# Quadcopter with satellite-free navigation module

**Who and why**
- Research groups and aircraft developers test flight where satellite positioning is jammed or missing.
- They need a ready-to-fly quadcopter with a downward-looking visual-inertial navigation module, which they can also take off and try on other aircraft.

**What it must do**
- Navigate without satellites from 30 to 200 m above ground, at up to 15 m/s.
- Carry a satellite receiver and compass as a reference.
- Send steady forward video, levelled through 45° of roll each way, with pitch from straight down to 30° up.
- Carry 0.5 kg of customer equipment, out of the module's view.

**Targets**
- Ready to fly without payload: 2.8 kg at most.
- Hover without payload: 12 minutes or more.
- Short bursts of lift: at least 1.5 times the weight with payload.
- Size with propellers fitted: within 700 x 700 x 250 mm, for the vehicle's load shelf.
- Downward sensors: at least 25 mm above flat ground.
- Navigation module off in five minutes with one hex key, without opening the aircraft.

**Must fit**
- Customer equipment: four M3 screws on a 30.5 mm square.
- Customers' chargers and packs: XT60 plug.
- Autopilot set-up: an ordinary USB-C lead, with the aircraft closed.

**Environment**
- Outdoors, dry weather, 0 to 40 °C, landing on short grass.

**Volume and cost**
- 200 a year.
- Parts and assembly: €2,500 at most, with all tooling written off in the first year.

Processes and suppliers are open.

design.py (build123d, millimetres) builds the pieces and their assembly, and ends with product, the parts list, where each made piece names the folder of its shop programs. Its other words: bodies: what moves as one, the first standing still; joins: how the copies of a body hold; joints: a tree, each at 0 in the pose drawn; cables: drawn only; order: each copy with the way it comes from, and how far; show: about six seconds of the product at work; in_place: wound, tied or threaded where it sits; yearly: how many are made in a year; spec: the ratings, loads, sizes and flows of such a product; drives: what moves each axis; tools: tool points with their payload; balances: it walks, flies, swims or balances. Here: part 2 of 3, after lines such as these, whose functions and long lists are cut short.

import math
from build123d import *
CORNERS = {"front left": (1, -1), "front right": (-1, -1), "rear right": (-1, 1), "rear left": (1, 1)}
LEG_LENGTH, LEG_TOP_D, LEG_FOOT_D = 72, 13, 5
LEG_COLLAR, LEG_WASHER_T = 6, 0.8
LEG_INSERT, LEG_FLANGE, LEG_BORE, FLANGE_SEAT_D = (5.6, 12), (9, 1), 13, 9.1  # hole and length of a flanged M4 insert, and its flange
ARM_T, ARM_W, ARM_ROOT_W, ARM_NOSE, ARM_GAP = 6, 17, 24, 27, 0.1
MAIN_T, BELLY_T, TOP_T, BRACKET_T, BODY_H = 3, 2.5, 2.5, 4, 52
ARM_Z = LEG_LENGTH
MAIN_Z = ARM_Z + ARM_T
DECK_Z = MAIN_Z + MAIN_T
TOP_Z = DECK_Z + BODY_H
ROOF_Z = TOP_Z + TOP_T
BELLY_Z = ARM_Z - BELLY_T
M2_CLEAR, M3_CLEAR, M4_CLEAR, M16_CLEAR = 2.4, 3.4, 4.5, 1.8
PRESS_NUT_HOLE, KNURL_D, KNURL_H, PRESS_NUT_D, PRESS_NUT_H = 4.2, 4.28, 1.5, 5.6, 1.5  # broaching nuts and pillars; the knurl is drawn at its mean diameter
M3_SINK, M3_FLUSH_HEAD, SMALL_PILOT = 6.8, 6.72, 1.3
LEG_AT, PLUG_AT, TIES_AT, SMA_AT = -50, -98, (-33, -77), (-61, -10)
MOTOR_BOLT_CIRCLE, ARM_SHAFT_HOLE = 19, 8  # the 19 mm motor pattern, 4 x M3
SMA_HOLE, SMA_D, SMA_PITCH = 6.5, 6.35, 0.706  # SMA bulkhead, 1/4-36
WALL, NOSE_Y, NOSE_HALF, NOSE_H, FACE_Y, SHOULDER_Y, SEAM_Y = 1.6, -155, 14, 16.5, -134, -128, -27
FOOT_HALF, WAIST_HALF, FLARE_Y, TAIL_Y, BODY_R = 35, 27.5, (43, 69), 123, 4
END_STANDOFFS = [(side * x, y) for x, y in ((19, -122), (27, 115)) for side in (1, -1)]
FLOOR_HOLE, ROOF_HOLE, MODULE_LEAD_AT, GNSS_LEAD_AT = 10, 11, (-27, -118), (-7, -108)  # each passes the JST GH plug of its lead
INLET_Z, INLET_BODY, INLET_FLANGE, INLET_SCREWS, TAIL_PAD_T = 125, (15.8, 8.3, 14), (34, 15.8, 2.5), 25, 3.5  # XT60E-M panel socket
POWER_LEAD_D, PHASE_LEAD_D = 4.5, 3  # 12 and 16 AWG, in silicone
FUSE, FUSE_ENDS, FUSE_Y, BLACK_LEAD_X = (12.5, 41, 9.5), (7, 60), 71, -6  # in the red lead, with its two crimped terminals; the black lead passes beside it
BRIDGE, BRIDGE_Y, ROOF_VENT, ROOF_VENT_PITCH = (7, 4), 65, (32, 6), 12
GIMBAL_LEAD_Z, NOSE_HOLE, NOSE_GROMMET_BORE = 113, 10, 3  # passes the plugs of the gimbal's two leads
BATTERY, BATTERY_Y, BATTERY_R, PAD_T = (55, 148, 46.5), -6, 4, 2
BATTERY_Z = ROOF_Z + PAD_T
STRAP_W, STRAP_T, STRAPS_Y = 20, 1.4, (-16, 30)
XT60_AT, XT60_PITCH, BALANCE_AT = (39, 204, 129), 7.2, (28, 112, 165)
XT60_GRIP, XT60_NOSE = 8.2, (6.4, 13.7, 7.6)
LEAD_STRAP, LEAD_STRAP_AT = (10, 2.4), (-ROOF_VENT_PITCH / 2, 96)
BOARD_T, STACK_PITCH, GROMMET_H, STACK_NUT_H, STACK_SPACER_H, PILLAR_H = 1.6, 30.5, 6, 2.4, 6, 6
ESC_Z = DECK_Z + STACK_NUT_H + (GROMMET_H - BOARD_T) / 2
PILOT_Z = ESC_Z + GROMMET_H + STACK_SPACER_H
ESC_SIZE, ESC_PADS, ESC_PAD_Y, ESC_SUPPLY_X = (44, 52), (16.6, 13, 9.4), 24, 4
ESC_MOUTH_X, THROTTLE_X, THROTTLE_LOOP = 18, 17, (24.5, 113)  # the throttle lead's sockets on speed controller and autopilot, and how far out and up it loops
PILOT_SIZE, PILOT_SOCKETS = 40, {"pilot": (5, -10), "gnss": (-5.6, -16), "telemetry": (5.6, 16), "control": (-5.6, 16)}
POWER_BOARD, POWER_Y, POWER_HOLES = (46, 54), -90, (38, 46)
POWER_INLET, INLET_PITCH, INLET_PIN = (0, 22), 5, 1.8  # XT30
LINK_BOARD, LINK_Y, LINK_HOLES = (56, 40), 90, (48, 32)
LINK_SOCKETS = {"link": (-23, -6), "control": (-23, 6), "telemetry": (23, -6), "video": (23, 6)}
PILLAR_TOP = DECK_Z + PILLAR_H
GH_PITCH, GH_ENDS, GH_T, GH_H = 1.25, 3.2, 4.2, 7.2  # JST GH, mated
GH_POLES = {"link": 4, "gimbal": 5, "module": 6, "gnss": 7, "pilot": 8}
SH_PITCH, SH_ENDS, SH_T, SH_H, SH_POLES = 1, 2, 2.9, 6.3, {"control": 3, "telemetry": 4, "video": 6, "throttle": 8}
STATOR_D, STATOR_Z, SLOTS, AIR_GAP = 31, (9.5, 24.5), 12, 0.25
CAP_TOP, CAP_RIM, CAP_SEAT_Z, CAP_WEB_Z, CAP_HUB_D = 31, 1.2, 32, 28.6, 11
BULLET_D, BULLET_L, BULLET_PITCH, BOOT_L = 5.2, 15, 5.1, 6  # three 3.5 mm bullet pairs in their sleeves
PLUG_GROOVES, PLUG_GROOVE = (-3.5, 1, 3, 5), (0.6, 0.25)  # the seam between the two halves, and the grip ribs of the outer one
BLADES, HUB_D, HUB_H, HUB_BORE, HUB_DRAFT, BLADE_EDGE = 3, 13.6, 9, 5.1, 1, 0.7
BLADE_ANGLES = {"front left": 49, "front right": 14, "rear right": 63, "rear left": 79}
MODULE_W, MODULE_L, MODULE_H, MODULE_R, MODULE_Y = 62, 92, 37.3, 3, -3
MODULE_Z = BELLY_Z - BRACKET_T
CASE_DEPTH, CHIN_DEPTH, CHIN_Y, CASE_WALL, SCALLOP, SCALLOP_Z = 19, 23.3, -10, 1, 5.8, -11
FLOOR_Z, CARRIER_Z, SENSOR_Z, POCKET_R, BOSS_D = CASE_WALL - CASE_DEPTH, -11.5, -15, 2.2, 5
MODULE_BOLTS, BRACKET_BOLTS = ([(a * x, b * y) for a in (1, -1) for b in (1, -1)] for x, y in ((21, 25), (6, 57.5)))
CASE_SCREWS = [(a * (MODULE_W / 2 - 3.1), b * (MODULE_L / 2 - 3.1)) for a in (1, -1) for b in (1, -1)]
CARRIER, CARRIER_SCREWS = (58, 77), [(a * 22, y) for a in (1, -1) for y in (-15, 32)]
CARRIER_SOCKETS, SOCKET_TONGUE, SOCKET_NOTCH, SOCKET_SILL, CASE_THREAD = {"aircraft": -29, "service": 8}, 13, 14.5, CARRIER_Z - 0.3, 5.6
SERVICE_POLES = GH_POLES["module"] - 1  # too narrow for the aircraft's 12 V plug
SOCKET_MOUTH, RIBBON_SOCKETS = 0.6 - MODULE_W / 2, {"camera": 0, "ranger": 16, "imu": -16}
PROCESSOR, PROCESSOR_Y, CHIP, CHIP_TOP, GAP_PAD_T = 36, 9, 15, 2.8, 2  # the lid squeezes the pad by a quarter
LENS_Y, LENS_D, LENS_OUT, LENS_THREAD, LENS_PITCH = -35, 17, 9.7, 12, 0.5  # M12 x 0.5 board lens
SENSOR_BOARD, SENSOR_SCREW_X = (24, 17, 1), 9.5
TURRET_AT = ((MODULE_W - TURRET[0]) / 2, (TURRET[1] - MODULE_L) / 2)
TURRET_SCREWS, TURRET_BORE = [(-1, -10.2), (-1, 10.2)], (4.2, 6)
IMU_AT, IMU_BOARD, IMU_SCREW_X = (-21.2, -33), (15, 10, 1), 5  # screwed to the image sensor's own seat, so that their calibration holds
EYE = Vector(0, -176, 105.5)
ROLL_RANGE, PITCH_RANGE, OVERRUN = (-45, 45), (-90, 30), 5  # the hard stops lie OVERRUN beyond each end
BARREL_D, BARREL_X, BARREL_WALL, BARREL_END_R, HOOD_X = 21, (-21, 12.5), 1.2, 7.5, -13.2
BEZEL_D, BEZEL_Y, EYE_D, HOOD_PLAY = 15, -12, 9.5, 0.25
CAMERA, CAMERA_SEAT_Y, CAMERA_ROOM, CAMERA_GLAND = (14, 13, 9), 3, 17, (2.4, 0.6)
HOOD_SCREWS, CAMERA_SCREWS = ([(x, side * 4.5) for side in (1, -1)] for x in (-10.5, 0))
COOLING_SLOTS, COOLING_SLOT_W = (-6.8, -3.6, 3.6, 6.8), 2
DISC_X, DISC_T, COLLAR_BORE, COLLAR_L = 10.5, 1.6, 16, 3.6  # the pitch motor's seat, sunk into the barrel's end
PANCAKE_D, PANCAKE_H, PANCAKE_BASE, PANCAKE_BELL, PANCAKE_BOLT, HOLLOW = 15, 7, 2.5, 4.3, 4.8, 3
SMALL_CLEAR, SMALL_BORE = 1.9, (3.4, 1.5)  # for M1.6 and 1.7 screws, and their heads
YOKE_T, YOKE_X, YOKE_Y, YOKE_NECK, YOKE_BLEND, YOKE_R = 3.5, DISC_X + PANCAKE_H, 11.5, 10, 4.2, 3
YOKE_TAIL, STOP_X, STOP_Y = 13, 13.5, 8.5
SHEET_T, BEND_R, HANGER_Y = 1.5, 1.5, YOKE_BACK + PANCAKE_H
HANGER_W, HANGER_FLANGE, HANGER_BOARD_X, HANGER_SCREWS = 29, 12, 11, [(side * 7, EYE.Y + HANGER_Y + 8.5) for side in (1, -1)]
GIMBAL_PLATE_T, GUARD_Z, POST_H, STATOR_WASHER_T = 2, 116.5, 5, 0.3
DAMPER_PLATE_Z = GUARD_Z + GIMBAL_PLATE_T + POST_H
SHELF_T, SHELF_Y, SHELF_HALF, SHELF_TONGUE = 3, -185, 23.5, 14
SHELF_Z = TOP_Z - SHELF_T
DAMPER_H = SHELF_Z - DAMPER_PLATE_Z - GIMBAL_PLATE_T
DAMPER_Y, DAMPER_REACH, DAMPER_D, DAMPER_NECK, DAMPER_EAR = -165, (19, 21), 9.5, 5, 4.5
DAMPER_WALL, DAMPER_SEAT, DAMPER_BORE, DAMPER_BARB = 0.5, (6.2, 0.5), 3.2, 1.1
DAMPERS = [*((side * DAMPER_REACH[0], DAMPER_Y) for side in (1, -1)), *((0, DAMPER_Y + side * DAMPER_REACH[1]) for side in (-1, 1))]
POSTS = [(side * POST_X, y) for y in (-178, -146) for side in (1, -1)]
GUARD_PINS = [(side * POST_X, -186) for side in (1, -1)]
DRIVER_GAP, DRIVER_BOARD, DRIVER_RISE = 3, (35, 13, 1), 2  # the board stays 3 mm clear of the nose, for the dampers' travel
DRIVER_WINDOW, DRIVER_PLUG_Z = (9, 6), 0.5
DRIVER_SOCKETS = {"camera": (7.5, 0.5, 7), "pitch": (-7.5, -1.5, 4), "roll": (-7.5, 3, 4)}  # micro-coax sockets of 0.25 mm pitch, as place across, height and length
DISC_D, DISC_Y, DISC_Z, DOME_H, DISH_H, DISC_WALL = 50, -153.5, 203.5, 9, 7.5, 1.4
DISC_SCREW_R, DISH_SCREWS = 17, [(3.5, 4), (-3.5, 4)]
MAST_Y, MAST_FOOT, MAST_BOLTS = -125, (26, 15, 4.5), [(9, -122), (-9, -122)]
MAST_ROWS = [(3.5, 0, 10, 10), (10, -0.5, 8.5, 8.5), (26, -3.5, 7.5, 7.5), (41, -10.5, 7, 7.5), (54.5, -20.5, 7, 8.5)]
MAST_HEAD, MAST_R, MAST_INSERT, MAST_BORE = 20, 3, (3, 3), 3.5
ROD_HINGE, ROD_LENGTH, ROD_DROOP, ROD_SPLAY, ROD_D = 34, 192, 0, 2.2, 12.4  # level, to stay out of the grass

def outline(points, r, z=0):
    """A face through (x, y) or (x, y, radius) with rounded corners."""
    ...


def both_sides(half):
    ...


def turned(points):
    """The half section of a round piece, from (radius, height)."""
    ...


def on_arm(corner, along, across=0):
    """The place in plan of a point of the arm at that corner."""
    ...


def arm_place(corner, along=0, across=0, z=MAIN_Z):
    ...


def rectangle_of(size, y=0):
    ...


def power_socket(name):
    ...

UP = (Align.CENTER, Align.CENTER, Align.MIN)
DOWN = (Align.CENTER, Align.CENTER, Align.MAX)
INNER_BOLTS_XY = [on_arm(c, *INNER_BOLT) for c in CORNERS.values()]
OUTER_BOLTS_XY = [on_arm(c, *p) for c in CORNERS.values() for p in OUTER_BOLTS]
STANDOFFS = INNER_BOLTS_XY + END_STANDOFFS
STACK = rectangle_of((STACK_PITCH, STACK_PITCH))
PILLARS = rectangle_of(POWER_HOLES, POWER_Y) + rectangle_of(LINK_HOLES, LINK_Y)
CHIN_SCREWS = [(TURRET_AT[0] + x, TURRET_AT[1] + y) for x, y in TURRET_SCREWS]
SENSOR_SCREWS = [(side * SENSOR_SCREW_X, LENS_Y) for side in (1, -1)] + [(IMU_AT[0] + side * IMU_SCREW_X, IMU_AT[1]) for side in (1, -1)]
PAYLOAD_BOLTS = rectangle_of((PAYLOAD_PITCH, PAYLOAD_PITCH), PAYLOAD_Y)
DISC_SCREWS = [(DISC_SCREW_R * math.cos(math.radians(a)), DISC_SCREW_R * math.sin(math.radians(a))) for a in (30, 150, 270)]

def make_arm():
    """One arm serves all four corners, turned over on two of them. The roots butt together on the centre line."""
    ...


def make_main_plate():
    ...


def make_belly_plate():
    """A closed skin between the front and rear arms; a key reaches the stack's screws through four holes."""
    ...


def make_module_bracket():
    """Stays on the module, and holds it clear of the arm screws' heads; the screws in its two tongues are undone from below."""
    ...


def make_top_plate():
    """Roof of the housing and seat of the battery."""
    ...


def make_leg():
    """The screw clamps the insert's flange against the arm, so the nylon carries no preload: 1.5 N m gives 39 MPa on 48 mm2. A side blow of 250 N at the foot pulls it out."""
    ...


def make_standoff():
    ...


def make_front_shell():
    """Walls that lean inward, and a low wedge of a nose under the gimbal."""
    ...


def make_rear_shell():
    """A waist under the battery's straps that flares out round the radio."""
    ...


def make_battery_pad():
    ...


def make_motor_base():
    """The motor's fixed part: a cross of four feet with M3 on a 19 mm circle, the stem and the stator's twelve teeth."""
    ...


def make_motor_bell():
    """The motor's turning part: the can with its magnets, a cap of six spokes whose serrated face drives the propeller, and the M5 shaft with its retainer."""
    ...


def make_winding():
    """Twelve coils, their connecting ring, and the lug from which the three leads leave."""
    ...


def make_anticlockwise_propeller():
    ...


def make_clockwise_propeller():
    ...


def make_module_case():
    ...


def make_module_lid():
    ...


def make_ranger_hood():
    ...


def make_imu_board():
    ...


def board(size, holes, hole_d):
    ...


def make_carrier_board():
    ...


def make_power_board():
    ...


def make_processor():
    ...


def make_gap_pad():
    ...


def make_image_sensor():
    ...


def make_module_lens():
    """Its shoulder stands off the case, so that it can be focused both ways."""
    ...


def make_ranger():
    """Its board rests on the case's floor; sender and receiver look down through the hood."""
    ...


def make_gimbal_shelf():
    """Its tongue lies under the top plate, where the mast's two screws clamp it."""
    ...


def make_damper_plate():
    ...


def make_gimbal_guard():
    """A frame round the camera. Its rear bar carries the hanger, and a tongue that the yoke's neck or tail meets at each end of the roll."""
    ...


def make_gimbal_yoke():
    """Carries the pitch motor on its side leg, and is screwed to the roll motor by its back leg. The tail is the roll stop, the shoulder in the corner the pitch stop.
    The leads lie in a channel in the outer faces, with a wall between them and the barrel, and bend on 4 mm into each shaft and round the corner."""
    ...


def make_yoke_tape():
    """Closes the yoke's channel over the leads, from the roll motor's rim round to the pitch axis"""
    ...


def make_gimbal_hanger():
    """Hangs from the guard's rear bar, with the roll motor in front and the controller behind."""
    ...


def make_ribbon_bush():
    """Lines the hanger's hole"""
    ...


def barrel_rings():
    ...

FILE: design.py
def make_camera_hood():
    """The front half of the barrel with its bezel and domed end. Two posts stand on the cradle's seat."""
    end = DISC_X - DISC_T - HOOD_PLAY
    with BuildPart() as hood:
        for inset, mode in ((0, Mode.ADD), (BARREL_WALL, Mode.SUBTRACT)):
            with BuildSketch() as half:
                with Locations((BARREL_X[0] + inset, 0)):
                    Rectangle(end - BARREL_X[0] - inset, BARREL_D / 2 - inset, align=Align.MIN)
                fillet(half.vertices().group_by(Axis.X)[0].sort_by(Axis.Y)[-1], BARREL_END_R - inset)
            revolve(axis=Axis.X, mode=mode)
        revolve(barrel_rings(), Axis.X, mode=Mode.SUBTRACT)
        with Locations((HOOD_X - HOOD_PLAY, -HOOD_PLAY, 0)):
            Box(2 * BARREL_D, BARREL_D, 2 * BARREL_D, align=(Align.MIN, Align.MIN, Align.CENTER), mode=Mode.SUBTRACT)
        with BuildSketch(Plane.XZ.offset(-BEZEL_Y)):
            Circle(BEZEL_D / 2)
        extrude(amount=BEZEL_Y + CAMERA[2] - CAMERA_SEAT_Y + HOOD_PLAY)
        chamfer(hood.faces().sort_by(Axis.Y)[0].edges(), 0.6)
        with BuildSketch(Plane.XZ):
            Circle(EYE_D / 2)
        extrude(amount=-BEZEL_Y, mode=Mode.SUBTRACT)
        with BuildSketch(Plane.XZ.offset(-CAMERA_SEAT_Y)):
            with Locations(*HOOD_SCREWS):
                Circle(2.4)
        extrude(amount=CAMERA_SEAT_Y + 7.3)
        with Locations(*(Plane((x, CAMERA_SEAT_Y, z), z_dir=(0, 1, 0)) for x, z in HOOD_SCREWS)):
            Hole(SMALL_PILOT / 2, 5.5)
    return hood.part


def collar_gap():
    """Where the collar is cut away, seen along the pitch axis: the yoke's shoulder runs in this gap, and meets its two ends."""
    margin = OVERRUN + math.degrees(math.atan(YOKE_NECK / 2 / STOP_Y))
    ends = PITCH_RANGE[0] - margin, PITCH_RANGE[1] + margin
    angles = [math.radians(ends[0] + (ends[1] - ends[0]) * k / 4) for k in range(5)]
    return [(0, 0), *((BARREL_D * math.cos(a), BARREL_D * math.sin(a)) for a in angles)]


def camera_room():
    """The cradle's pocket, open toward the hood's dome."""
    with BuildSketch() as sketch, Locations((DISC_X - DISC_T, 0)):
        RectangleRounded(2 * BARREL_D, CAMERA_ROOM, POCKET_R, align=(Align.MAX, Align.CENTER))
    return sketch.sketch


def make_camera_cradle():
    """The back half of the barrel, and the camera's heat sink: its case is screwed to the flat seat on heat-sink compound, and the back is slotted into fins.
    1 W leaves the camera some 25 K over still air. A collar shrouds the pitch motor."""
    r, web = BARREL_D / 2, CAMERA_SEAT_Y + DISC_T
    with BuildPart() as cradle:
        with BuildSketch():
            with Locations((HOOD_X, 0)):
                Rectangle(BARREL_X[1] + COLLAR_L - HOOD_X, r, align=Align.MIN)
            with Locations((DISC_X, 0)):
                Rectangle(BARREL_D, COLLAR_BORE / 2, align=Align.MIN, mode=Mode.SUBTRACT)
        revolve(axis=Axis.X)
        revolve(barrel_rings(), Axis.X, mode=Mode.SUBTRACT)
        with BuildSketch(Plane.YZ.offset(BARREL_X[1])):
            Polygon(collar_gap(), align=None)
        extrude(amount=COLLAR_L, mode=Mode.SUBTRACT)
        with Locations((DISC_X - DISC_T, 0, 0)):
            Box(2 * BARREL_D, BARREL_D, 2 * BARREL_D, align=(Align.MAX, Align.MAX, Align.CENTER), mode=Mode.SUBTRACT)
        extrude(Plane.XZ * camera_room(), -CAMERA_SEAT_Y, mode=Mode.SUBTRACT)
        with Locations(*((x, web, 0) for x in COOLING_SLOTS)):
            Box(COOLING_SLOT_W, r, BARREL_D, align=(Align.CENTER, Align.MIN, Align.CENTER), mode=Mode.SUBTRACT)
        with Locations(*(Plane((x, r, z), z_dir=(0, 1, 0)) for x, z in HOOD_SCREWS + CAMERA_SCREWS)):
            CounterBoreHole(SMALL_CLEAR / 2, SMALL_BORE[0] / 2, r - web, r)
        with BuildSketch(Plane.YZ.offset(DISC_X)):
            Circle(HOLLOW / 2)
            with GridLocations(0, 2 * PANCAKE_BOLT, 1, 2):
                Circle(M16_CLEAR / 2)
        extrude(amount=-DISC_T, mode=Mode.SUBTRACT)
    return cradle.part


CAMERA_LEAD_AT, PITCH_LEAD_Z, STATOR_LEAD_OUT, CAMERA_THREAD = (-0.3, 0.5), -0.7, 1.55, 3.2  # the bundles lie side by side in the shafts


def make_nose_camera():
    """A 14 mm camera in a metal case, along z, with its lens barrel and two M1.6 in its back. The lead leaves its side, on the pitch axis."""
    r, face, front = EYE_D / 2 - 0.1, CAMERA[2] - CAMERA_SEAT_Y, -BEZEL_Y - 0.6
    with BuildPart() as camera:
        with Locations((0, 0, face)):
            Box(*CAMERA, align=DOWN)
        revolve(turned([(0, face), (r, face), (r, front), (r - 0.8, front), (r - 1.2, front - 0.6), (0, front - 0.1)]), Axis.Z)
        with Locations(Plane((CAMERA[0] / 2, CAMERA_LEAD_AT[1], -CAMERA_LEAD_AT[0]), z_dir=(1, 0, 0))):
            Cylinder(CAMERA_GLAND[0] / 2, CAMERA_GLAND[1], align=UP)
        with Locations(*(Plane((x, y, -CAMERA_SEAT_Y), z_dir=(0, 0, -1)) for x, y in CAMERA_SCREWS)):
            Hole(0.8, CAMERA_THREAD)
    return camera.part


def make_gimbal_stator():
    with BuildPart() as stator:
        Cylinder(PANCAKE_D / 2, PANCAKE_BASE, align=UP)
        Cylinder(3, PANCAKE_H - 0.5, align=UP)
        Hole(HOLLOW / 2)
        with GridLocations(2 * PANCAKE_BOLT, 0, 2, 1):
            Hole(0.8)
    return stator.part


def make_gimbal_rotor():
    with BuildPart() as rotor:
        with Locations((0, 0, PANCAKE_H)):
            Cylinder(PANCAKE_D / 2, PANCAKE_BELL, align=DOWN)
        chamfer(rotor.edges().filter_by(GeomType.CIRCLE), 0.3)
        Cylinder(3.03, PANCAKE_H - 0.45, align=UP, mode=Mode.SUBTRACT)
        Hole(HOLLOW / 2)
        with Locations((0, 0, PANCAKE_H)), GridLocations(2 * PANCAKE_BOLT, 0, 2, 1):
            Hole(0.8, 3.2)
    return rotor.part


def make_gimbal_controller():
    """The leads come through its window on the roll axis, and bend aside to their sockets. These, the processor and both motor drivers are on the back."""
    with BuildPart() as pcb:
        with BuildSketch():
            with Locations((0, -DRIVER_RISE)):
                RectangleRounded(*DRIVER_BOARD[:2], 1.5)
            with GridLocations(2 * HANGER_BOARD_X, 0, 2, 1):
                Circle(1.1, mode=Mode.SUBTRACT)
            with Locations((0, -DRIVER_PLUG_Z)):
                RectangleRounded(*DRIVER_WINDOW, 1, mode=Mode.SUBTRACT)
        extrude(amount=DRIVER_BOARD[2])
        with Locations((0, 0, DRIVER_BOARD[2])):
            for x, z, length in DRIVER_SOCKETS.values():
                with Locations((x, -z)):
                    Box(2, length, 1, align=UP)
            with Locations((0, -6)):
                Box(4, 4, 0.9, align=UP)
                with GridLocations(8.4, 0, 2, 1):
                    Box(3, 3, 0.9, align=UP)
    return pcb.part


def make_gimbal_socket():
    return side_plug("gimbal")


def make_video_socket():
    return side_plug("video")


def make_damper():
    """A thin hollow ball, drawn under load. Four carry the gimbal at about 27 Hz, and pass a tenth of the rotors' 97 Hz."""
    neck, top, ball = DAMPER_NECK / 2, DAMPER_H + SHELF_T, DAMPER_H - 2 * DAMPER_SEAT[1]
    with BuildPart() as damper:
        with BuildSketch(Plane.XZ):
            Polygon(both_sides([(neck + DAMPER_BARB / 2, -GIMBAL_PLATE_T - DAMPER_BARB), (neck + DAMPER_BARB, -GIMBAL_PLATE_T), (neck, -GIMBAL_PLATE_T), (neck, 0), (DAMPER_SEAT[0] / 2, 0),
                                (DAMPER_SEAT[0] / 2, DAMPER_H), (neck, DAMPER_H), (neck, top), (neck + DAMPER_BARB, top), (neck + DAMPER_BARB / 2, top + DAMPER_BARB)]), align=None)
            with Locations((0, DAMPER_H / 2)):
                SlotOverall(DAMPER_D, ball)
                SlotOverall(DAMPER_D - 2 * DAMPER_WALL, ball - 2 * DAMPER_WALL, mode=Mode.SUBTRACT)
                Rectangle(DAMPER_BORE, 4 * top, mode=Mode.SUBTRACT)
            split(bisect_by=Plane.YZ)
        revolve(axis=Axis.Z)
    return damper.part


# ---- Satellite antenna
MAST_H = DISC_Z - DISH_H - ROOF_Z


def make_mast():
    """Nylon, which leaves the compass alone; a knock of 50 N on the disc gives about 40 MPa in the stem."""
    def level(z, y, width, depth):
        return outline([(a * width / 2, y + b * depth / 2) for a, b in ((1, -1), (1, 1), (-1, 1), (-1, -1))], MAST_R, z)
    head_y = DISC_Y - MAST_Y
    with BuildPart() as mast:
        with BuildSketch():
            with Locations((0, 1.5)):
                RectangleRounded(*MAST_FOOT[:2], 4)
        extrude(amount=MAST_FOOT[2])
        loft([level(*row) for row in MAST_ROWS])
        loft([level(*MAST_ROWS[-1]), level(MAST_H - 2, head_y + 1, MAST_HEAD, MAST_HEAD), level(MAST_H, head_y + 1, MAST_HEAD, MAST_HEAD)], ruled=True)
        with Locations(*((x, y - MAST_Y, MAST_FOOT[2]) for x, y in MAST_BOLTS)):
            Hole(M3_CLEAR / 2, MAST_FOOT[2])
        with Locations(*((x, head_y + y, MAST_H) for x, y in DISH_SCREWS)):
            Hole(MAST_INSERT[0] / 2, MAST_BORE)
    return mast.part


DISH_FLOOR, GNSS_T, GNSS_LEAD_Z, GNSS_LEAD_D, GNSS_PLAY, GNSS_GRIP_Y = 2.7, 1, -3.2, 2.8, 0.4, 17


def make_antenna_dish():
    """The lower shell; z = 0 is the rim. The lead is laid in from above with its plugs on, and pressed between two jaws that take its pull."""
    r, flat = DISC_D / 2, MAST_HEAD / 2 + 3
    with BuildPart() as dish:
        with BuildSketch(Plane.XZ):
            with BuildLine():
                Polyline((r, 0), (r - DISC_WALL, 0), (r - DISC_WALL - 0.4, -1.6), (r - 4.5, -3.6), (flat, DISH_FLOOR - DISH_H - 0.6), (flat - 2, DISH_FLOOR - DISH_H),
                         (0, DISH_FLOOR - DISH_H), (0, -DISH_H), (flat, -DISH_H), (r - 4, -5))
                ThreePointArc((r - 4, -5), (r - 1.1, -3.1), (r, 0))
            make_face()
        revolve(axis=Axis.Z)
        with Locations(*((x, y, -GNSS_T) for x, y in DISC_SCREWS)):
            Cylinder(2.8, 4.2, align=DOWN)
        with Locations(*(Plane((x, y, -DISH_H), z_dir=(0, 0, -1)) for x, y in DISC_SCREWS)):
            CounterBoreHole(1, 1.8, DISH_H - 3)
        with Locations(*DISH_SCREWS):
            Hole(M2_CLEAR / 2)
        with Locations((0, GNSS_GRIP_Y, -GNSS_T - 0.3)):
            Box(7, 3, 3.8, align=DOWN)
        for width, y in ((GNSS_LEAD_D - GNSS_PLAY, GNSS_GRIP_Y - 4), (GNSS_LEAD_D + GNSS_PLAY, GNSS_GRIP_Y + 1.5)):
            with BuildSketch(Plane.XZ.offset(-y)):
                SlotCenterToCenter(-2 * GNSS_LEAD_Z, width, rotation=90)
            extrude(amount=y - r, mode=Mode.SUBTRACT)
    return dish.part


def make_antenna_dome():
    r = DISC_D / 2
    with BuildPart() as dome:
        with BuildSketch(Plane.XZ):
            Ellipse(r, DOME_H)
            Ellipse(r - DISC_WALL, DOME_H - DISC_WALL, mode=Mode.SUBTRACT)
            Rectangle(r, DOME_H, align=Align.MIN, mode=Mode.INTERSECT)
        revolve(axis=Axis.Z)
        revolve(turned([(r - DISC_WALL - 1.2, -0.8), (r - DISC_WALL - 0.4, -0.8), (r - DISC_WALL - 0.2, 0), (r - 1, 0.8), (r - 1.5, 2), (r - DISC_WALL - 1.2, 2)]), Axis.Z)
        with Locations((0, r - 1.1, 0.5)):  # closes the dish's notch over the lead
            Box(GNSS_LEAD_D - 0.2, 1.4, 0.5 - GNSS_LEAD_Z - GNSS_LEAD_D / 2, align=DOWN)
        with Locations(*DISC_SCREWS):
            Cylinder(2, 5.7, align=UP)
        with Locations(*(Plane((x, y, 0), z_dir=(0, 0, -1)) for x, y in DISC_SCREWS)):
            Hole(SMALL_PILOT / 2, 5.5)
    return dome.part


def make_gnss_receiver():
    """A round board with a ceramic patch above, and receiver, compass and lead socket below."""
    with BuildPart() as gnss:
        Cylinder(DISC_SCREW_R + 4, GNSS_T, align=DOWN)
        with BuildSketch():
            RectangleRounded(25, 25, 3)
        extrude(amount=4)
        with Locations((0, -7, -GNSS_T)):
            Box(16, 10, 2.4, align=DOWN)
        with Locations((0, 9, -GNSS_T)):
            Box(SH_PITCH * GH_POLES["gnss"] + SH_ENDS, 4, 3.2, align=DOWN)
        with Locations(*DISC_SCREWS):
            Hole(1)
    return gnss.part


# ---- Bought electrics
def gh_width(poles):
    return GH_PITCH * poles + GH_ENDS


def mated(name):
    """Width, thickness and height of a lead's upright socket with its plug."""
    return (gh_width(GH_POLES[name]), GH_T, GH_H) if name in GH_POLES else (SH_PITCH * SH_POLES[name] + SH_ENDS, SH_T, SH_H)


def side_plug(name):
    """A lead's socket on its side with its plug, which leaves toward -x; a JST GH has its latch on top."""
    (width, thick, length), outward = mated(name), (Align.MAX, Align.CENTER, Align.MIN)
    with BuildPart() as plug:
        Box(GH_T, width, thick, align=(Align.MIN, Align.CENTER, Align.MIN))
        with Locations((0, 0, 0.4)):
            Box(length - GH_T, width - 2, thick - 1.2, align=outward)
            if name in GH_POLES:
                Box(length - GH_T - 0.4, 4, thick - 0.4, align=outward)
    return plug.part


def make_speed_controller():
    """The throttle lead's side-entry socket opens toward the board's edge."""
    throttle = side_plug("throttle")
    with BuildPart() as esc:
        add(board(ESC_SIZE, STACK, 4))
        with Locations((0, 0, BOARD_T)):
            with GridLocations(6, 13.5, 4, 2), GridLocations(0, 6.5, 1, 2):
                Box(5, 6, 1, align=UP)
            with Locations(Location((ESC_MOUTH_X, 0), 180)):
                add(throttle)
            with Locations(*((a * x, b * ESC_PAD_Y) for x in (*ESC_PADS, ESC_SUPPLY_X) for a in (1, -1) for b in (1, -1))):
                Box(3, 4, 0.2, align=UP)
        with GridLocations(6, 13.5, 4, 2):
            Box(5, 6, 1, align=DOWN)
    return esc.part


def make_capacitor():
    """Lies behind the speed controller with its legs on the supply pads."""
    with BuildPart() as can:
        with BuildSketch(Plane.XZ.offset(-7)):
            Circle(6.25)
        extrude(amount=-20)
        fillet(can.edges().filter_by(GeomType.CIRCLE), 0.8)
        with BuildSketch(Plane.XZ):
            with GridLocations(2 * ESC_SUPPLY_X - 2, 0, 2, 1):
                Rectangle(0.8, 0.8)
        extrude(amount=-7.5)
    return can.part


def make_autopilot():
    with BuildPart() as pilot:
        add(board((PILOT_SIZE, PILOT_SIZE), STACK, 4))
        with Locations((0, 0, BOARD_T)):
            Box(14, 14, 1.4, align=UP)
            for name, place in PILOT_SOCKETS.items():
                with Locations(place):
                    Box(*mated(name), align=UP)
            with Locations(Location((THROTTLE_X, 0), 90)):
                Box(*mated("throttle"), align=UP)
            with Locations((12, 0)), GridLocations(0, 6, 1, 3):
                Box(3, 3, 1, align=UP)
            with Locations((4 - PILOT_SIZE / 2 - 1, 0)):
                Box(7.5, 9, 3.2, align=UP)
        Box(14, 15, 1.8, align=DOWN)
    return pilot.part


def make_data_link():
    with BuildPart() as link:
        add(board(LINK_BOARD, rectangle_of(LINK_HOLES), 3.2))
        with Locations((0, 0, BOARD_T)):
            Box(36, 28, 4.5, align=UP)
            with GridLocations(4.3, 0, 9, 1):
                Box(1.2, 28, 10, align=UP)
            with Locations((0, 0, 10)):
                Box(25, 25, 7, align=UP)
                Cylinder(11.7, 7, align=UP, mode=Mode.SUBTRACT)
                Cylinder(6, 6.5, align=UP)
            with Locations((0, 0, 13.8)), PolarLocations(8.3, 7):
                Box(5.6, 5.5, 0.6, rotation=(40, 0, 0))
            for name, place in LINK_SOCKETS.items():
                with Locations(Location(place, 90)):
                    Box(*mated(name), align=UP)
            with Locations((0, -17.5)), GridLocations(32, 0, 2, 1):
                Box(3.5, 5, 3.5, align=UP)
    return link.part


def make_signal_plug(name):
    """An upright JST GH socket with its latching plug."""
    width = gh_width(GH_POLES[name])
    with BuildPart() as plug:
        Box(GH_T, width, GH_T, align=UP)
        Box(GH_T - 0.8, width - 2, GH_H, align=UP)
        with Locations((GH_T / 2 - 0.4, 0, GH_T)):
            Box(0.8, 4, 2.4, align=UP)
    return plug.part


def make_module_plug():
    return side_plug("module")


def make_service_socket():
    """An empty JST GH socket on its side, open toward -x."""
    width, inward = gh_width(SERVICE_POLES), (Align.MIN, Align.CENTER, Align.MIN)
    with BuildPart() as socket:
        Box(GH_T, width, GH_T, align=inward)
        with Locations((0, 0, 0.4)):
            Box(GH_T - 1.4, width - 2, GH_T - 1.2, align=inward, mode=Mode.SUBTRACT)
    return socket.part


def make_inlet_plug():
    """An upright XT30 pair."""
    with BuildPart() as plug:
        extrude(outline([(-5.1, -2.6, 0.5), (5.1, -2.6, 2.4), (5.1, 2.6, 2.4), (-5.1, 2.6, 0.5)], 0), 14)
    return plug.part


def xt60_outline(thick, wide):
    return outline(both_sides([(thick / 2, -wide / 2), (thick / 2, wide / 2 - 2.4), (thick / 2 - 2.2, wide / 2)]), 0.5)


def make_battery_plug():
    """The battery's XT60, along z, with the poles one above the other."""
    with BuildPart() as plug:
        extrude(xt60_outline(8.1, 15.5), -XT60_GRIP)
        extrude(xt60_outline(*XT60_NOSE[:2]), XT60_NOSE[2])
        with Locations((0, 0, XT60_NOSE[2])), GridLocations(0, XT60_PITCH, 1, 2):
            Hole(1.75, XT60_NOSE[2])
        with GridLocations(8.1, 0, 2, 1), Locations((0, -1, -XT60_GRIP / 2)):
            Box(1, 9, 5, mode=Mode.SUBTRACT)
    return plug.part


def make_battery_socket():
    """An XT60E-M panel socket, along z; the flange bears on z = 0."""
    with BuildPart() as socket:
        with BuildSketch():
            RectangleRounded(*INLET_FLANGE[:2], 4)
            with GridLocations(INLET_SCREWS, 0, 2, 1):
                Circle(1.6, mode=Mode.SUBTRACT)
        extrude(amount=INLET_FLANGE[2])
        Box(*INLET_BODY, align=DOWN)
        extrude(Location((0, 0, INLET_FLANGE[2]), 90) * xt60_outline(XT60_NOSE[0] + 0.2, XT60_NOSE[1] + 0.2), -XT60_NOSE[2], mode=Mode.SUBTRACT)
        with Locations((0, 0, INLET_FLANGE[2] - XT60_NOSE[2])), GridLocations(XT60_PITCH, 0, 2, 1):
            Cylinder(1.75, XT60_NOSE[2] - 0.6, align=UP)
    return socket.part


def make_main_fuse():
    """A bolt-down fuse along y, with a ring terminal at each end, in its shrink sleeve."""
    with BuildPart() as fuse:
        with BuildSketch(Plane.XZ):
            RectangleRounded(FUSE[0], FUSE[2], 2)
        extrude(amount=FUSE[1] / 2, both=True)
        with BuildSketch(Plane.XZ):
            Circle(FUSE_ENDS[0] / 2)
        extrude(amount=FUSE_ENDS[1] / 2, both=True)
    return fuse.part


def make_capacitor_tape():
    with BuildPart() as tape:
        Box(8, 16, 1, align=UP)
    return tape.part


def make_balance_plug():
    """JST XH, seven poles, along z, in its grip."""
    with BuildPart() as plug:
        Box(4.1, 17.8, 6.5, align=UP)
        Box(5.6, 19.8, 6.5, align=DOWN)
        with Locations((2.4, 0, 0)), GridLocations(0, 13, 1, 2):
            Box(0.8, 0.9, 6.5, align=UP)
    return plug.part


def make_motor_plug():
    """Three mated bullet pairs side by side, along x."""
    with BuildPart() as plug:
        with BuildSketch(Plane.YZ):
            with Locations((0, BULLET_D / 2)), GridLocations(BULLET_PITCH, 0, 3, 1):
                Circle(BULLET_D / 2)
        extrude(amount=BULLET_L / 2, both=True)
        with BuildSketch(*(Plane.YZ.offset(x) for x in PLUG_GROOVES)), Locations((0, BULLET_D / 2)):
            Rectangle(4 * BULLET_PITCH, 2 * BULLET_D)
            SlotCenterToCenter(2 * BULLET_PITCH, BULLET_D - 2 * PLUG_GROOVE[1], mode=Mode.SUBTRACT)
        extrude(amount=PLUG_GROOVE[0] / 2, both=True, mode=Mode.SUBTRACT)
    return plug.part


def make_plug_boot():
    """Black shrink sleeve over the three solder cups on the inboard side."""
    with BuildPart() as boot:
        with BuildSketch(Plane.YZ.offset(-BULLET_L / 2)):
            with Locations((0, BULLET_D / 2)):
                SlotCenterToCenter(2 * BULLET_PITCH, BULLET_D - 0.8)
                with GridLocations(BULLET_PITCH, 0, 3, 1):
                    Circle(PHASE_LEAD_D / 2, mode=Mode.SUBTRACT)
        extrude(amount=-BOOT_L)
    return boot.part


def tie(top_half, height):
    """A cable tie round an arm and what lies on it."""
    half, thick = ARM_W / 2, ARM_T
    with BuildPart() as strap:
        for grow, mode in ((0.9, Mode.ADD), (0, Mode.SUBTRACT)):
            with BuildSketch(Plane.YZ):
                Polygon(both_sides([(half + grow, -thick - grow), (half + grow, grow / 2), (top_half + grow / 2, height + grow)]), align=None)
            extrude(amount=1.25, both=True, mode=mode)
        with Locations((0, half + 1.9, -thick / 2)):
            Box(4, 2.6, 3.6)
    return strap.part


def make_lead_tie():
    return tie(ARM_W / 2 - 0.3, PHASE_LEAD_D + 0.1)


def make_plug_tie():
    return tie(BULLET_PITCH + BULLET_D / 2, BULLET_D)


def make_lead_strap():
    """Rolled up round a rib between the roof's vents. For flight it closes over the battery's leads, and holds their slack on the centre line, clear of the rear propellers."""
    rib, roll = ROOF_VENT_PITCH - ROOF_VENT[1], LEAD_STRAP[1]
    with BuildPart() as strap:
        with BuildSketch(Plane.XZ):
            with Locations((0, TOP_T / 2)):
                RectangleRounded(rib + 2 * roll, TOP_T + 2 * roll, roll)
                Rectangle(rib, TOP_T, mode=Mode.SUBTRACT)
        extrude(amount=LEAD_STRAP[0] / 2, both=True)
    return strap.part


def make_battery():
    """Six pouch cells in shrink wrap, which leaves a window on the front end."""
    with BuildPart() as pack:
        Box(*BATTERY, align=UP)
        fillet(pack.edges().filter_by(Axis.Y), BATTERY_R)
        fillet([e for f in pack.faces().filter_by(Axis.Y) for e in f.edges()], 2)
        with BuildSketch(Plane.XZ.offset(BATTERY[1] / 2)):
            with Locations((0, BATTERY[2] / 2)):
                RectangleRounded(BATTERY[0] - 13, BATTERY[2] - 10, 11)
        extrude(amount=-0.6, mode=Mode.SUBTRACT)
    return pack.part


def make_battery_strap():
    """Runs under the top plate and over the battery, through its buckle, and back on itself."""
    half, height = BATTERY[0] / 2, TOP_T + PAD_T + BATTERY[2]
    def loop(grow, z=0):
        return Plane.XZ * outline(both_sides([(half + grow, -grow, 0.01 + grow), (half + grow, height + grow, BATTERY_R + grow)]), 0, z)
    with BuildPart() as strap:
        extrude(loop(STRAP_T), STRAP_W / 2, both=True)
        with BuildSketch(Plane.XZ):
            with Locations((half + 2 * STRAP_T, height + 2 * STRAP_T)):
                RectangleRounded(1.6 * half, 20, BATTERY_R + 2 * STRAP_T, align=Align.MAX)
        extrude(amount=STRAP_W / 2, both=True)
        with BuildSketch(Plane.YZ.offset(half + 0.3)):
            with Locations((0, height - 19)):
                RectangleRounded(STRAP_W + 6, 9, 3)
                RectangleRounded(STRAP_W + 1, 4, 1, mode=Mode.SUBTRACT)
        extrude(amount=2.8)
        extrude(loop(0), STRAP_W, both=True, mode=Mode.SUBTRACT)
    return strap.part


SMA_LENGTH, SMA_NUT_H = 15, 2


def make_antenna_socket():
    """A right-angle SMA bulkhead jack."""
    with BuildPart() as jack:
        with BuildSketch():
            RegularPolygon(4, 6, major_radius=False)
        extrude(amount=1.6)
        Cylinder(SMA_D / 2, SMA_LENGTH, align=DOWN)
        Box(5, 5, 5, align=UP)
    return jack.part


def make_rod_antenna():
    """A dipole with an SMA plug, folded to point forward; its friction hinge, which is set by hand, is drawn solid"""
    r = ROD_D / 2
    with BuildPart() as antenna:
        revolve(turned([(SMA_D / 2, 0), (r - 0.8, 0), (r, -0.8), (r, -9), (r - 0.5, -9.5), (r - 0.5, -10.5), (r, -11), (r, -ROD_HINGE), (0, -ROD_HINGE), (0, -7), (SMA_D / 2, -7)]), Axis.Z)
        with Locations((0, 0, -ROD_HINGE)):
            Sphere(r + 0.2)
        rod = Plane((0, 0, -ROD_HINGE), (1, 0, 0), (0, -math.cos(math.radians(ROD_DROOP)), -math.sin(math.radians(ROD_DROOP))))
        revolve(rod * turned([(0, 0), (r - 0.6, 0), (r, 14), (r, 85), (r - 0.9, 112), (3.1, 140), (2.6, ROD_LENGTH - 1), (1.6, ROD_LENGTH), (0, ROD_LENGTH)]), Axis(rod.origin, rod.z_dir))
    return antenna.part


# ---- Standard parts
def screw(d, length, head_d, head_h, crown_d, key):
    with BuildPart() as part:
        revolve(turned([(0, -length), (d * 0.38, -length), (d / 2, d * 0.12 - length), (d / 2, 0), (head_d / 2, 0),
                        (head_d / 2, head_h - (head_d - crown_d) / 2.4), (crown_d / 2, head_h), (0, head_h)]), Axis.Z)
        with BuildSketch(Plane.XY.offset(head_h)):
            RegularPolygon(key / 2, 6, major_radius=False)
        extrude(amount=-head_h * 0.6, mode=Mode.SUBTRACT)
    return part.part


def make_button_screw(length):
    return screw(3, length, 5.7, 1.65, 2.7, 2)


def make_countersunk_screw(length):
    with BuildPart() as part:
        revolve(turned([(0, -length), (1.2, -length), (1.5, 0.3 - length), (1.5, 1.5 - M3_FLUSH_HEAD / 2), (M3_FLUSH_HEAD / 2, 0), (0, 0)]), Axis.Z)
        with BuildSketch():
            RegularPolygon(1, 6, major_radius=False)
        extrude(amount=-1.1, mode=Mode.SUBTRACT)
    return part.part


def make_cap_screw(length):
    return screw(2, length, 3.8, 2, 3.4, 1.5)


def make_pan_screw(d, length):
    return screw(d, length, 2 * d, 0.8 * d, 1.25 * d, 0.5 * d)


def make_tapping_screw(d, length):
    return screw(d, length, 1.9 * d, 0.83 * d, 1.28 * d, 0.5 * d)


def make_nut(d, flats, height, collar=0):
    with BuildPart() as nut:
        with BuildSketch():
            RegularPolygon(flats / 2, 6, major_radius=False)
        extrude(amount=height)
        if collar:
            with Locations((0, 0, height)):
                Cone(0.47 * flats, 0.4 * flats, collar, align=UP)
        Hole(d / 2)
    return nut.part


def make_ring(bore, outside, height):
    with BuildPart() as ring:
        Cylinder(outside / 2, height, align=UP)
        Hole(bore / 2)
    return ring.part


def make_press_nut(height=PRESS_NUT_H):
    """A broaching nut, or a tall one as a pillar: its knurled shank cuts into the plate, and its shoulder stops on z = 0."""
    with BuildPart() as nut:
        Cylinder(PRESS_NUT_D / 2, height, align=UP)
        Cylinder(KNURL_D / 2, KNURL_H, align=DOWN)
        Hole(1.5)
    return nut.part


def make_insert(d, outside, length):
    with BuildPart() as insert:
        Cylinder(outside / 2, length, align=DOWN)
        Hole(d / 2)
    return insert.part


def make_leg_insert():
    """Set hot, until its flange is flush; the knurl, 6.3 across, is drawn just over its hole's size"""
    with BuildPart() as insert:
        Cylinder((LEG_INSERT[0] + KNURL_D - PRESS_NUT_HOLE) / 2, LEG_INSERT[1], align=DOWN)
        Cylinder(LEG_FLANGE[0] / 2, LEG_FLANGE[1], align=DOWN)
        Hole(2)
    return insert.part


def make_grommet(bore, hole, flange, grip, lip):
    with BuildPart() as grommet:
        revolve(turned([(bore / 2, -lip), (flange / 2, -lip), (flange / 2, 0), (hole / 2, 0), (hole / 2, grip), (flange / 2, grip),
                        (flange / 2, grip + lip), (bore / 2, grip + lip)]), Axis.Z)
    return grommet.part


def make_lead_grommet(lead_d, hole, grip):
    """A thin-walled ring with a diaphragm that hugs the lead."""
    with BuildPart() as grommet:
        add(make_grommet(hole - 2, hole, hole + 1.6, grip, 1.2))
        Cylinder(hole / 2, 0.8, align=UP)
        Hole(lead_d / 2)
    return grommet.part


# ---- Places
FLIP = Rot(180, 0, 0)
ALONG_X, ALONG_Y = Location(Plane((0, 0, 0), (0, 1, 0), (1, 0, 0))), Location(Plane((0, 0, 0), (1, 0, 0), (0, 1, 0)))
MOTORS = [arm_place(c) for c in CORNERS.values()]
HANDS = [c[0] * c[1] for c in CORNERS.values()]
PROPS = [Location((*on_arm(c, 0), MAIN_Z + CAP_SEAT_Z), BLADE_ANGLES[name]) for name, c in CORNERS.items()]
REAR = [CORNERS["rear left"], CORNERS["rear right"]]

MODULE, GIMBAL, DISC = Pos(0, MODULE_Y, MODULE_Z), Pos(EYE), Pos(0, DISC_Y, DISC_Z)
PITCH_MOTOR = GIMBAL * Pos(YOKE_X, 0, 0) * ALONG_X * FLIP * Rot(0, 0, 90)
ROLL_MOTOR = GIMBAL * Pos(0, HANGER_Y, 0) * ALONG_Y * FLIP
DRIVER = GIMBAL * Pos(0, HANGER_Y + SHEET_T + DRIVER_GAP, 0) * ALONG_Y
YOKE_GRIP = YOKE_T - SMALL_BORE[1]
INLET = Pos(0, TAIL_Y, INLET_Z) * ALONG_Y
FLUSH = (M3_SINK - M3_FLUSH_HEAD) / 2
CARRIER_TOP, POWER_TOP = CARRIER_Z + BOARD_T, PILLAR_TOP + BOARD_T
XT60 = Location(Plane(XT60_AT, (-2, 1, 0), (2, 4, -1)))
BALANCE = Location(Plane(BALANCE_AT, (2, -4, 2), (4, 5, 6)))

if __name__ == "__main__":
    arm, leg, standoff = make_arm(), make_leg(), make_standoff()
    base, winding, bell = make_motor_base(), make_winding(), make_motor_bell()
    clockwise, anticlockwise = make_clockwise_propeller(), make_anticlockwise_propeller()
    m3 = {length: make_button_screw(length) for length in (6, 10, 12, 14, 16, 18, 30)}
    m2x5, m2x6, m2x8, m2x10, m2x12, m16x4 = make_pan_screw(2, 5), make_pan_screw(2, 6), make_pan_screw(2, 8), make_cap_screw(10), make_cap_screw(12), make_pan_screw(1.6, 4)
    small_tapping, long_tapping, flush_screw = make_tapping_screw(1.7, 6), make_tapping_screw(1.7, 8), make_countersunk_screw(8)
    m2_nut, m3_nut, m3_locknut, m5_locknut = make_nut(2, 4, 1.6), make_nut(3, 5.5, STACK_NUT_H), make_nut(3, 5.5, 2.4, 1.6), make_nut(5, 8, 4.7, 1.5)
    m3_washer, m5_washer, press_nut, pillar = make_ring(3.2, 7, 0.5), make_ring(5.3, 10, 1), make_press_nut(), make_press_nut(PILLAR_H)
    leg_screw, m4_washer, leg_insert, mast_insert = screw(4, 16, 7.6, 2.2, 3.6, 2.5), make_ring(4.3, 9, LEG_WASHER_T), make_leg_insert(), make_insert(2, *MAST_INSERT)
    stack_spacer, post, driver_spacer = make_ring(3.2, 6, STACK_SPACER_H), make_ring(2.2, 3.6, POST_H), make_ring(2.2, 4, DRIVER_GAP)
    stack_grommet = make_grommet(3, 4, 6, BOARD_T, (GROMMET_H - BOARD_T) / 2)
    damper, strap, gimbal_stator, gimbal_rotor = make_damper(), make_battery_strap(), make_gimbal_stator(), make_gimbal_rotor()
    motor_plug, boot, plug_tie, lead_tie = make_motor_plug(), make_plug_boot(), make_plug_tie(), make_lead_tie()
    stator_washer = make_ring(1.7, 4, STATOR_WASHER_T)
    sma, sma_nut, rod = make_antenna_socket(), make_nut(SMA_D, 8, SMA_NUT_H), make_rod_antenna()
    assembly = Compound(children=[
        Pos(0, 0, MAIN_Z) * make_main_plate(),  # Main plate-1
        Pos(0, 0, BELLY_Z) * make_belly_plate(),  # Belly plate-1
        *[(m * Pos(0, 0, -ARM_T) if hand > 0 else m * FLIP) * arm for m, hand in zip(MOTORS, HANDS)],  # Arm
        *[Pos(x, y, DECK_Z) * press_nut for x, y in OUTER_BOLTS_XY],  # Press nut
        *[Pos(x, y, DECK_Z) * press_nut for x, y in PAYLOAD_BOLTS],  # Payload nut
        *[Pos(x, y, BELLY_Z) * FLIP * m3[14] for x, y in OUTER_BOLTS_XY],  # Outer arm screw
        *[Pos(x, y, BELLY_Z) * FLIP * m3[18] for x, y in INNER_BOLTS_XY],  # Inner arm screw
        *[Pos(x, y, DECK_Z) * standoff for x, y in STANDOFFS],  # Standoff
        *[Pos(x, y, MAIN_Z) * FLIP * m3[10] for x, y in END_STANDOFFS],  # Standoff screw
        *[arm_place(c, LEG_AT, z=0) * leg for c in CORNERS.values()],  # Leg
        *[arm_place(c, LEG_AT, z=LEG_LENGTH) * leg_insert for c in CORNERS.values()],  # Leg insert
        *[arm_place(c, LEG_AT) * m4_washer for c in CORNERS.values()],  # Leg washer
        *[arm_place(c, LEG_AT, z=MAIN_Z + LEG_WASHER_T) * leg_screw for c in CORNERS.values()],  # Leg screw
        Pos(0, 0, DECK_Z) * make_front_shell(),  # Front shell-1
        Pos(0, 0, DECK_Z) * make_rear_shell(),  # Rear shell-1
        INLET * make_battery_socket(),  # Battery socket-1
        *[INLET * Pos(side * INLET_SCREWS / 2, 0, INLET_FLANGE[2]) * m3[12] for side in (1, -1)],  # Socket screw
        *[INLET * Pos(side * INLET_SCREWS / 2, 0, -TAIL_PAD_T) * FLIP * m3_locknut for side in (1, -1)],  # Socket nut
        Pos(XT60_PITCH / 2, FUSE_Y, INLET_Z) * make_main_fuse(),  # Main fuse-1
        Pos(0, 0, TOP_Z) * make_top_plate(),  # Top plate-1
        *[Pos(x, y, ROOF_Z - FLUSH) * flush_screw for x, y in STANDOFFS],  # Top screw
        Pos(0, BATTERY_Y, ROOF_Z) * make_battery_pad(),  # Battery pad-1
        Pos(0, BATTERY_Y, BATTERY_Z) * make_battery(),  # Battery-1
        *[Location((0, y, TOP_Z), turn) * strap for y, turn in zip(STRAPS_Y, (180, 0))],  # Battery strap
        Pos(*LEAD_STRAP_AT, TOP_Z) * make_lead_strap(),  # Lead strap-1
        XT60 * make_battery_plug(),  # Battery plug-1
        BALANCE * make_balance_plug(),  # Balance plug-1
        *[m * base for m in MOTORS],  # Motor base
        *[m * Pos(0, 0, STATOR_Z[0]) * winding for m in MOTORS],  # Winding
        *[m * bell for m in MOTORS],  # Motor bell
        *[m * Rot(0, 0, 45 + 90 * k) * Pos(MOTOR_BOLT_CIRCLE / 2, 0, -ARM_T) * FLIP * m3[10] for m in MOTORS for k in range(4)],  # Motor screw
        *[p * clockwise for p, hand in zip(PROPS, HANDS) if hand < 0],  # Clockwise propeller
        *[p * anticlockwise for p, hand in zip(PROPS, HANDS) if hand > 0],  # Anticlockwise propeller
        *[p * Pos(0, 0, HUB_H) * m5_washer for p in PROPS],  # Propeller washer
        *[p * Pos(0, 0, HUB_H + 1) * m5_locknut for p in PROPS],  # Propeller nut
        *[arm_place(c, PLUG_AT) * motor_plug for c in CORNERS.values()],  # Motor plug
        *[arm_place(c, PLUG_AT) * boot for c in CORNERS.values()],  # Plug boot
        *[arm_place(c, PLUG_AT - 5.5) * Rot(0, 0, 90 + 90 * hand) * plug_tie for c, hand in zip(CORNERS.values(), HANDS)],  # Plug tie
        *[arm_place(c, along) * Rot(0, 0, 90 + 90 * hand) * lead_tie for c, hand in zip(CORNERS.values(), HANDS) for along in TIES_AT],  # Lead tie
        *[arm_place(c, *SMA_AT) * sma for c in REAR],  # Antenna socket
        *[arm_place(c, *SMA_AT, z=ARM_Z - SMA_NUT_H) * sma_nut for c in REAR],  # Antenna nut
        *[Location((*on_arm(c, *SMA_AT), ARM_Z - SMA_NUT_H), c[0] * ROD_SPLAY) * rod for c in REAR],  # Rod antenna
        *[Pos(x, y, MAIN_Z) * FLIP * m3[30] for x, y in STACK],  # Stack screw
        *[Pos(x, y, DECK_Z) * m3_nut for x, y in STACK],  # Stack nut
        Pos(0, 0, ESC_Z) * make_speed_controller(),  # Speed controller-1
        Pos(0, ESC_PAD_Y + 0.5, ESC_Z + BOARD_T + 0.6) * make_capacitor(),  # Capacitor-1
        Pos(0, ESC_PAD_Y + 17.5, DECK_Z) * make_capacitor_tape(),  # Capacitor tape-1
        Pos(0, 0, PILOT_Z) * make_autopilot(),  # Autopilot-1
        *[Pos(x, y, z) * stack_grommet for z in (ESC_Z, PILOT_Z) for x, y in STACK],  # Stack grommet
        *[Pos(x, y, DECK_Z + STACK_NUT_H + GROMMET_H) * stack_spacer for x, y in STACK],  # Stack spacer
        *[Pos(x, y, PILOT_Z + (GROMMET_H + BOARD_T) / 2) * m3_locknut for x, y in STACK],  # Stack locknut
        *[Pos(x, y, DECK_Z) * pillar for x, y in PILLARS],  # Board pillar
        Pos(0, POWER_Y, PILLAR_TOP) * make_power_board(),  # Power board-1
        Pos(*power_socket("module"), POWER_TOP) * make_signal_plug("module"),  # Signal plug-1
        Pos(*power_socket("link"), POWER_TOP) * make_signal_plug("link"),  # Link plug-1
        Pos(*power_socket("gimbal"), POWER_TOP) * make_signal_plug("gimbal"),  # Gimbal plug-1
        Pos(*power_socket("pilot"), POWER_TOP) * make_signal_plug("pilot"),  # Pilot plug-1
        Pos(POWER_INLET[0], POWER_Y + POWER_INLET[1], POWER_TOP) * make_inlet_plug(),  # Inlet plug-1
        Pos(0, LINK_Y, PILLAR_TOP) * make_data_link(),  # Data link-1
        *[Pos(x, y, POWER_TOP) * m3[6] for x, y in PILLARS],  # Board screw
        Pos(*MODULE_LEAD_AT, MAIN_Z) * make_lead_grommet(2.4, FLOOR_HOLE, MAIN_T),  # Floor grommet-1
        Pos(*GNSS_LEAD_AT, TOP_Z) * make_lead_grommet(GNSS_LEAD_D, ROOF_HOLE, TOP_T),  # Roof grommet-1
        Pos(0, FACE_Y, GIMBAL_LEAD_Z) * ALONG_Y * make_lead_grommet(NOSE_GROMMET_BORE, NOSE_HOLE, WALL),  # Nose grommet-1
        Pos(0, 0, MODULE_Z) * make_module_bracket(),  # Module bracket-1
        *[Pos(x, y, BELLY_Z - FLUSH) * flush_screw for x, y in MODULE_BOLTS],  # Module screw
        *[Pos(x, y, ARM_Z) * press_nut for x, y in BRACKET_BOLTS],  # Belly nut
        *[Pos(x, y, MODULE_Z) * FLIP * m3[10] for x, y in BRACKET_BOLTS],  # Bracket screw
        MODULE * make_module_case(),  # Module case-1
        MODULE * make_module_lid(),  # Module lid-1
        *[MODULE * Pos(x, y, SCALLOP_Z) * FLIP * m2x10 for x, y in CASE_SCREWS],  # Case screw
        MODULE * Pos(0, LENS_Y, -CHIN_DEPTH) * make_module_lens(),  # Module lens-1
        MODULE * Pos(0, LENS_Y, SENSOR_Z) * make_image_sensor(),  # Image sensor-1
        *[MODULE * Pos(x, y, SENSOR_Z + SENSOR_BOARD[2]) * m2x5 for x, y in SENSOR_SCREWS],  # Sensor screw
        MODULE * Pos(*TURRET_AT, FLOOR_Z) * make_ranger(),  # Ranger-1
        MODULE * Pos(*TURRET_AT, -MODULE_H) * make_ranger_hood(),  # Ranger hood-1
        *[MODULE * Pos(x, y, TURRET_BORE[1] - MODULE_H) * FLIP * m2x12 for x, y in CHIN_SCREWS],  # Hood screw
        MODULE * Pos(*IMU_AT, SENSOR_Z) * make_imu_board(),  # IMU board-1
        MODULE * Pos(0, 0, CARRIER_Z) * make_carrier_board(),  # Carrier board-1
        MODULE * Pos(0, PROCESSOR_Y, CARRIER_TOP) * make_processor(),  # Processor-1
        MODULE * Pos(0, PROCESSOR_Y, CARRIER_TOP + CHIP_TOP) * make_gap_pad(),  # Gap pad-1
        MODULE * Pos(SOCKET_MOUTH, CARRIER_SOCKETS["aircraft"], CARRIER_TOP) * make_module_plug(),  # Module plug-1
        MODULE * Pos(SOCKET_MOUTH, CARRIER_SOCKETS["service"], CARRIER_TOP) * make_service_socket(),  # Service socket-1
        *[MODULE * Pos(x, y, CARRIER_TOP) * m2x5 for x, y in CARRIER_SCREWS],  # Carrier screw
        Pos(0, MAST_Y, ROOF_Z) * make_mast(),  # Mast-1
        *[DISC * Pos(x, y, -DISH_H) * mast_insert for x, y in DISH_SCREWS],  # Mast insert
        *[Pos(x, y, ROOF_Z + MAST_FOOT[2]) * m3_washer for x, y in MAST_BOLTS],  # Mast washer
        *[Pos(x, y, ROOF_Z + MAST_FOOT[2] + 0.5) * m3[16] for x, y in MAST_BOLTS],  # Mast screw
        *[Pos(x, y, SHELF_Z) * FLIP * m3_locknut for x, y in MAST_BOLTS],  # Mast nut
        DISC * make_antenna_dish(),  # Antenna dish-1
        DISC * make_antenna_dome(),  # Antenna dome-1
        DISC * make_gnss_receiver(),  # Satellite receiver-1
        *[DISC * Pos(x, y, DISH_FLOOR - DISH_H) * m2x5 for x, y in DISH_SCREWS],  # Dish screw
        *[DISC * Pos(x, y, -3) * FLIP * long_tapping for x, y in DISC_SCREWS],  # Dome screw
        Pos(0, 0, SHELF_Z) * make_gimbal_shelf(),  # Gimbal shelf-1
        *[Pos(x, y, SHELF_Z - DAMPER_H) * damper for x, y in DAMPERS],  # Damper
        Pos(0, 0, DAMPER_PLATE_Z) * make_damper_plate(),  # Damper plate-1
        Pos(0, 0, GUARD_Z) * make_gimbal_guard(),  # Gimbal guard-1
        *[Pos(x, y, z) * post for places, z in ((POSTS, DAMPER_PLATE_Z - POST_H), (GUARD_PINS, GUARD_Z - POST_H)) for x, y in places],  # Gimbal post
        *[Pos(x, y, z + GIMBAL_PLATE_T) * m2x12 for places, z in ((POSTS, DAMPER_PLATE_Z), (GUARD_PINS, GUARD_Z)) for x, y in places],  # Post screw
        *[Location((x, y, z - 1.6), 90) * m2_nut for places, z in ((POSTS, GUARD_Z), (GUARD_PINS, GUARD_Z - POST_H)) for x, y in places],  # Post nut
        GIMBAL * Pos(0, HANGER_Y, 0) * make_gimbal_hanger(),  # Gimbal hanger-1
        GIMBAL * Pos(0, HANGER_Y + SHEET_T, 0) * ALONG_Y * make_ribbon_bush(),  # Ribbon bush-1
        *[Pos(x, y, GUARD_Z + GIMBAL_PLATE_T) * m2x6 for x, y in HANGER_SCREWS],  # Hanger screw
        *[Pos(x, y, GUARD_Z - SHEET_T) * FLIP * m2_nut for x, y in HANGER_SCREWS],  # Hanger nut
        DRIVER * make_gimbal_controller(),  # Gimbal controller-1
        DRIVER * Location((DRIVER_BOARD[0] / 2, -DRIVER_PLUG_Z, DRIVER_BOARD[2]), 180) * make_gimbal_socket(),  # Gimbal socket-1
        DRIVER * Pos(-DRIVER_BOARD[0] / 2, -DRIVER_PLUG_Z, DRIVER_BOARD[2]) * make_video_socket(),  # Video socket-1
        *[DRIVER * Pos(side * HANGER_BOARD_X, 0, -DRIVER_GAP) * driver_spacer for side in (1, -1)],  # Controller spacer
        *[DRIVER * Pos(side * HANGER_BOARD_X, 0, 1) * m2x8 for side in (1, -1)],  # Controller screw
        *[DRIVER * Pos(side * HANGER_BOARD_X, 0, -DRIVER_GAP - SHEET_T) * FLIP * m2_nut for side in (1, -1)],  # Controller nut
        *[place * gimbal_stator for place in (ROLL_MOTOR, PITCH_MOTOR)],  # Gimbal stator
        *[place * gimbal_rotor for place in (ROLL_MOTOR * Rot(0, 0, 90), PITCH_MOTOR)],  # Gimbal rotor
        *[ROLL_MOTOR * Pos(side * PANCAKE_BOLT, 0, -SHEET_T) * FLIP * stator_washer for side in (1, -1)],  # Stator washer
        *[place * Pos(side * PANCAKE_BOLT, 0, -t) * FLIP * m16x4 for place, t in ((ROLL_MOTOR, SHEET_T + STATOR_WASHER_T), (PITCH_MOTOR, YOKE_GRIP)) for side in (1, -1)],  # Stator screw
        *[place * Pos(side * PANCAKE_BOLT, 0, PANCAKE_H + t) * m16x4 for place, t in ((ROLL_MOTOR * Rot(0, 0, 90), YOKE_GRIP), (PITCH_MOTOR, DISC_T)) for side in (1, -1)],  # Rotor screw
        GIMBAL * make_gimbal_yoke(),  # Gimbal yoke-1
        GIMBAL * make_yoke_tape(),  # Yoke tape-1
        GIMBAL * make_camera_cradle(),  # Camera cradle-1
        GIMBAL * make_camera_hood(),  # Camera hood-1
        GIMBAL * ALONG_Y * FLIP * make_nose_camera(),  # Nose camera-1
        *[GIMBAL * Pos(x, CAMERA_SEAT_Y + DISC_T, z) * ALONG_Y * m16x4 for x, z in CAMERA_SCREWS],  # Seat screw
        *[GIMBAL * Pos(x, CAMERA_SEAT_Y + DISC_T, z) * ALONG_Y * small_tapping for x, z in HOOD_SCREWS],  # Camera screw
    ])


# ---- Cables
RED, BLACK, RIBBON = "#c0282e plastic", "black rubber", "#9a6418 plastic"


def lead(d, finish, corners, bend=None, body="frame"):
    """A cable along straight runs between corners, each rounded to the radius bend, or as wide as the runs allow."""
    points = [Vector(*p) for p in corners]
    runs = [b - a for a, b in zip(points, points[1:])]
    room = [run.length / (1 if k in (0, len(runs) - 1) else 2) for k, run in enumerate(runs)]
    through = [(points[0], runs[0])]
    for k, (before, after) in enumerate(zip(runs, runs[1:])):
        back = min(room[k], room[k + 1], bend * math.tan(math.radians(before.get_angle(after)) / 2) if bend else 1000)
        through += [(points[k + 1] - before.normalized() * back, before), (points[k + 1] + after.normalized() * back, after)]
    through.append((points[-1], runs[-1]))
    kept = [through[0]]
    for point, way in through[1:]:
        if (point - kept[-1][0]).length > d / 3:
            kept.append((point, way))
    return {"d": d, "finish": finish, "through": [[body, [round(v, 2) for v in p], [round(v, 3) for v in w.normalized()]] for p, w in kept]}


def spliced(*leads):
    """One cable from lengths that ride on different bodies."""
    return {**leads[0], "through": [point for part in leads for point in part["through"]]}


def over_arm(corner, across, rows):
    return [(*on_arm(corner, along, across), MAIN_Z + height) for along, height in rows]
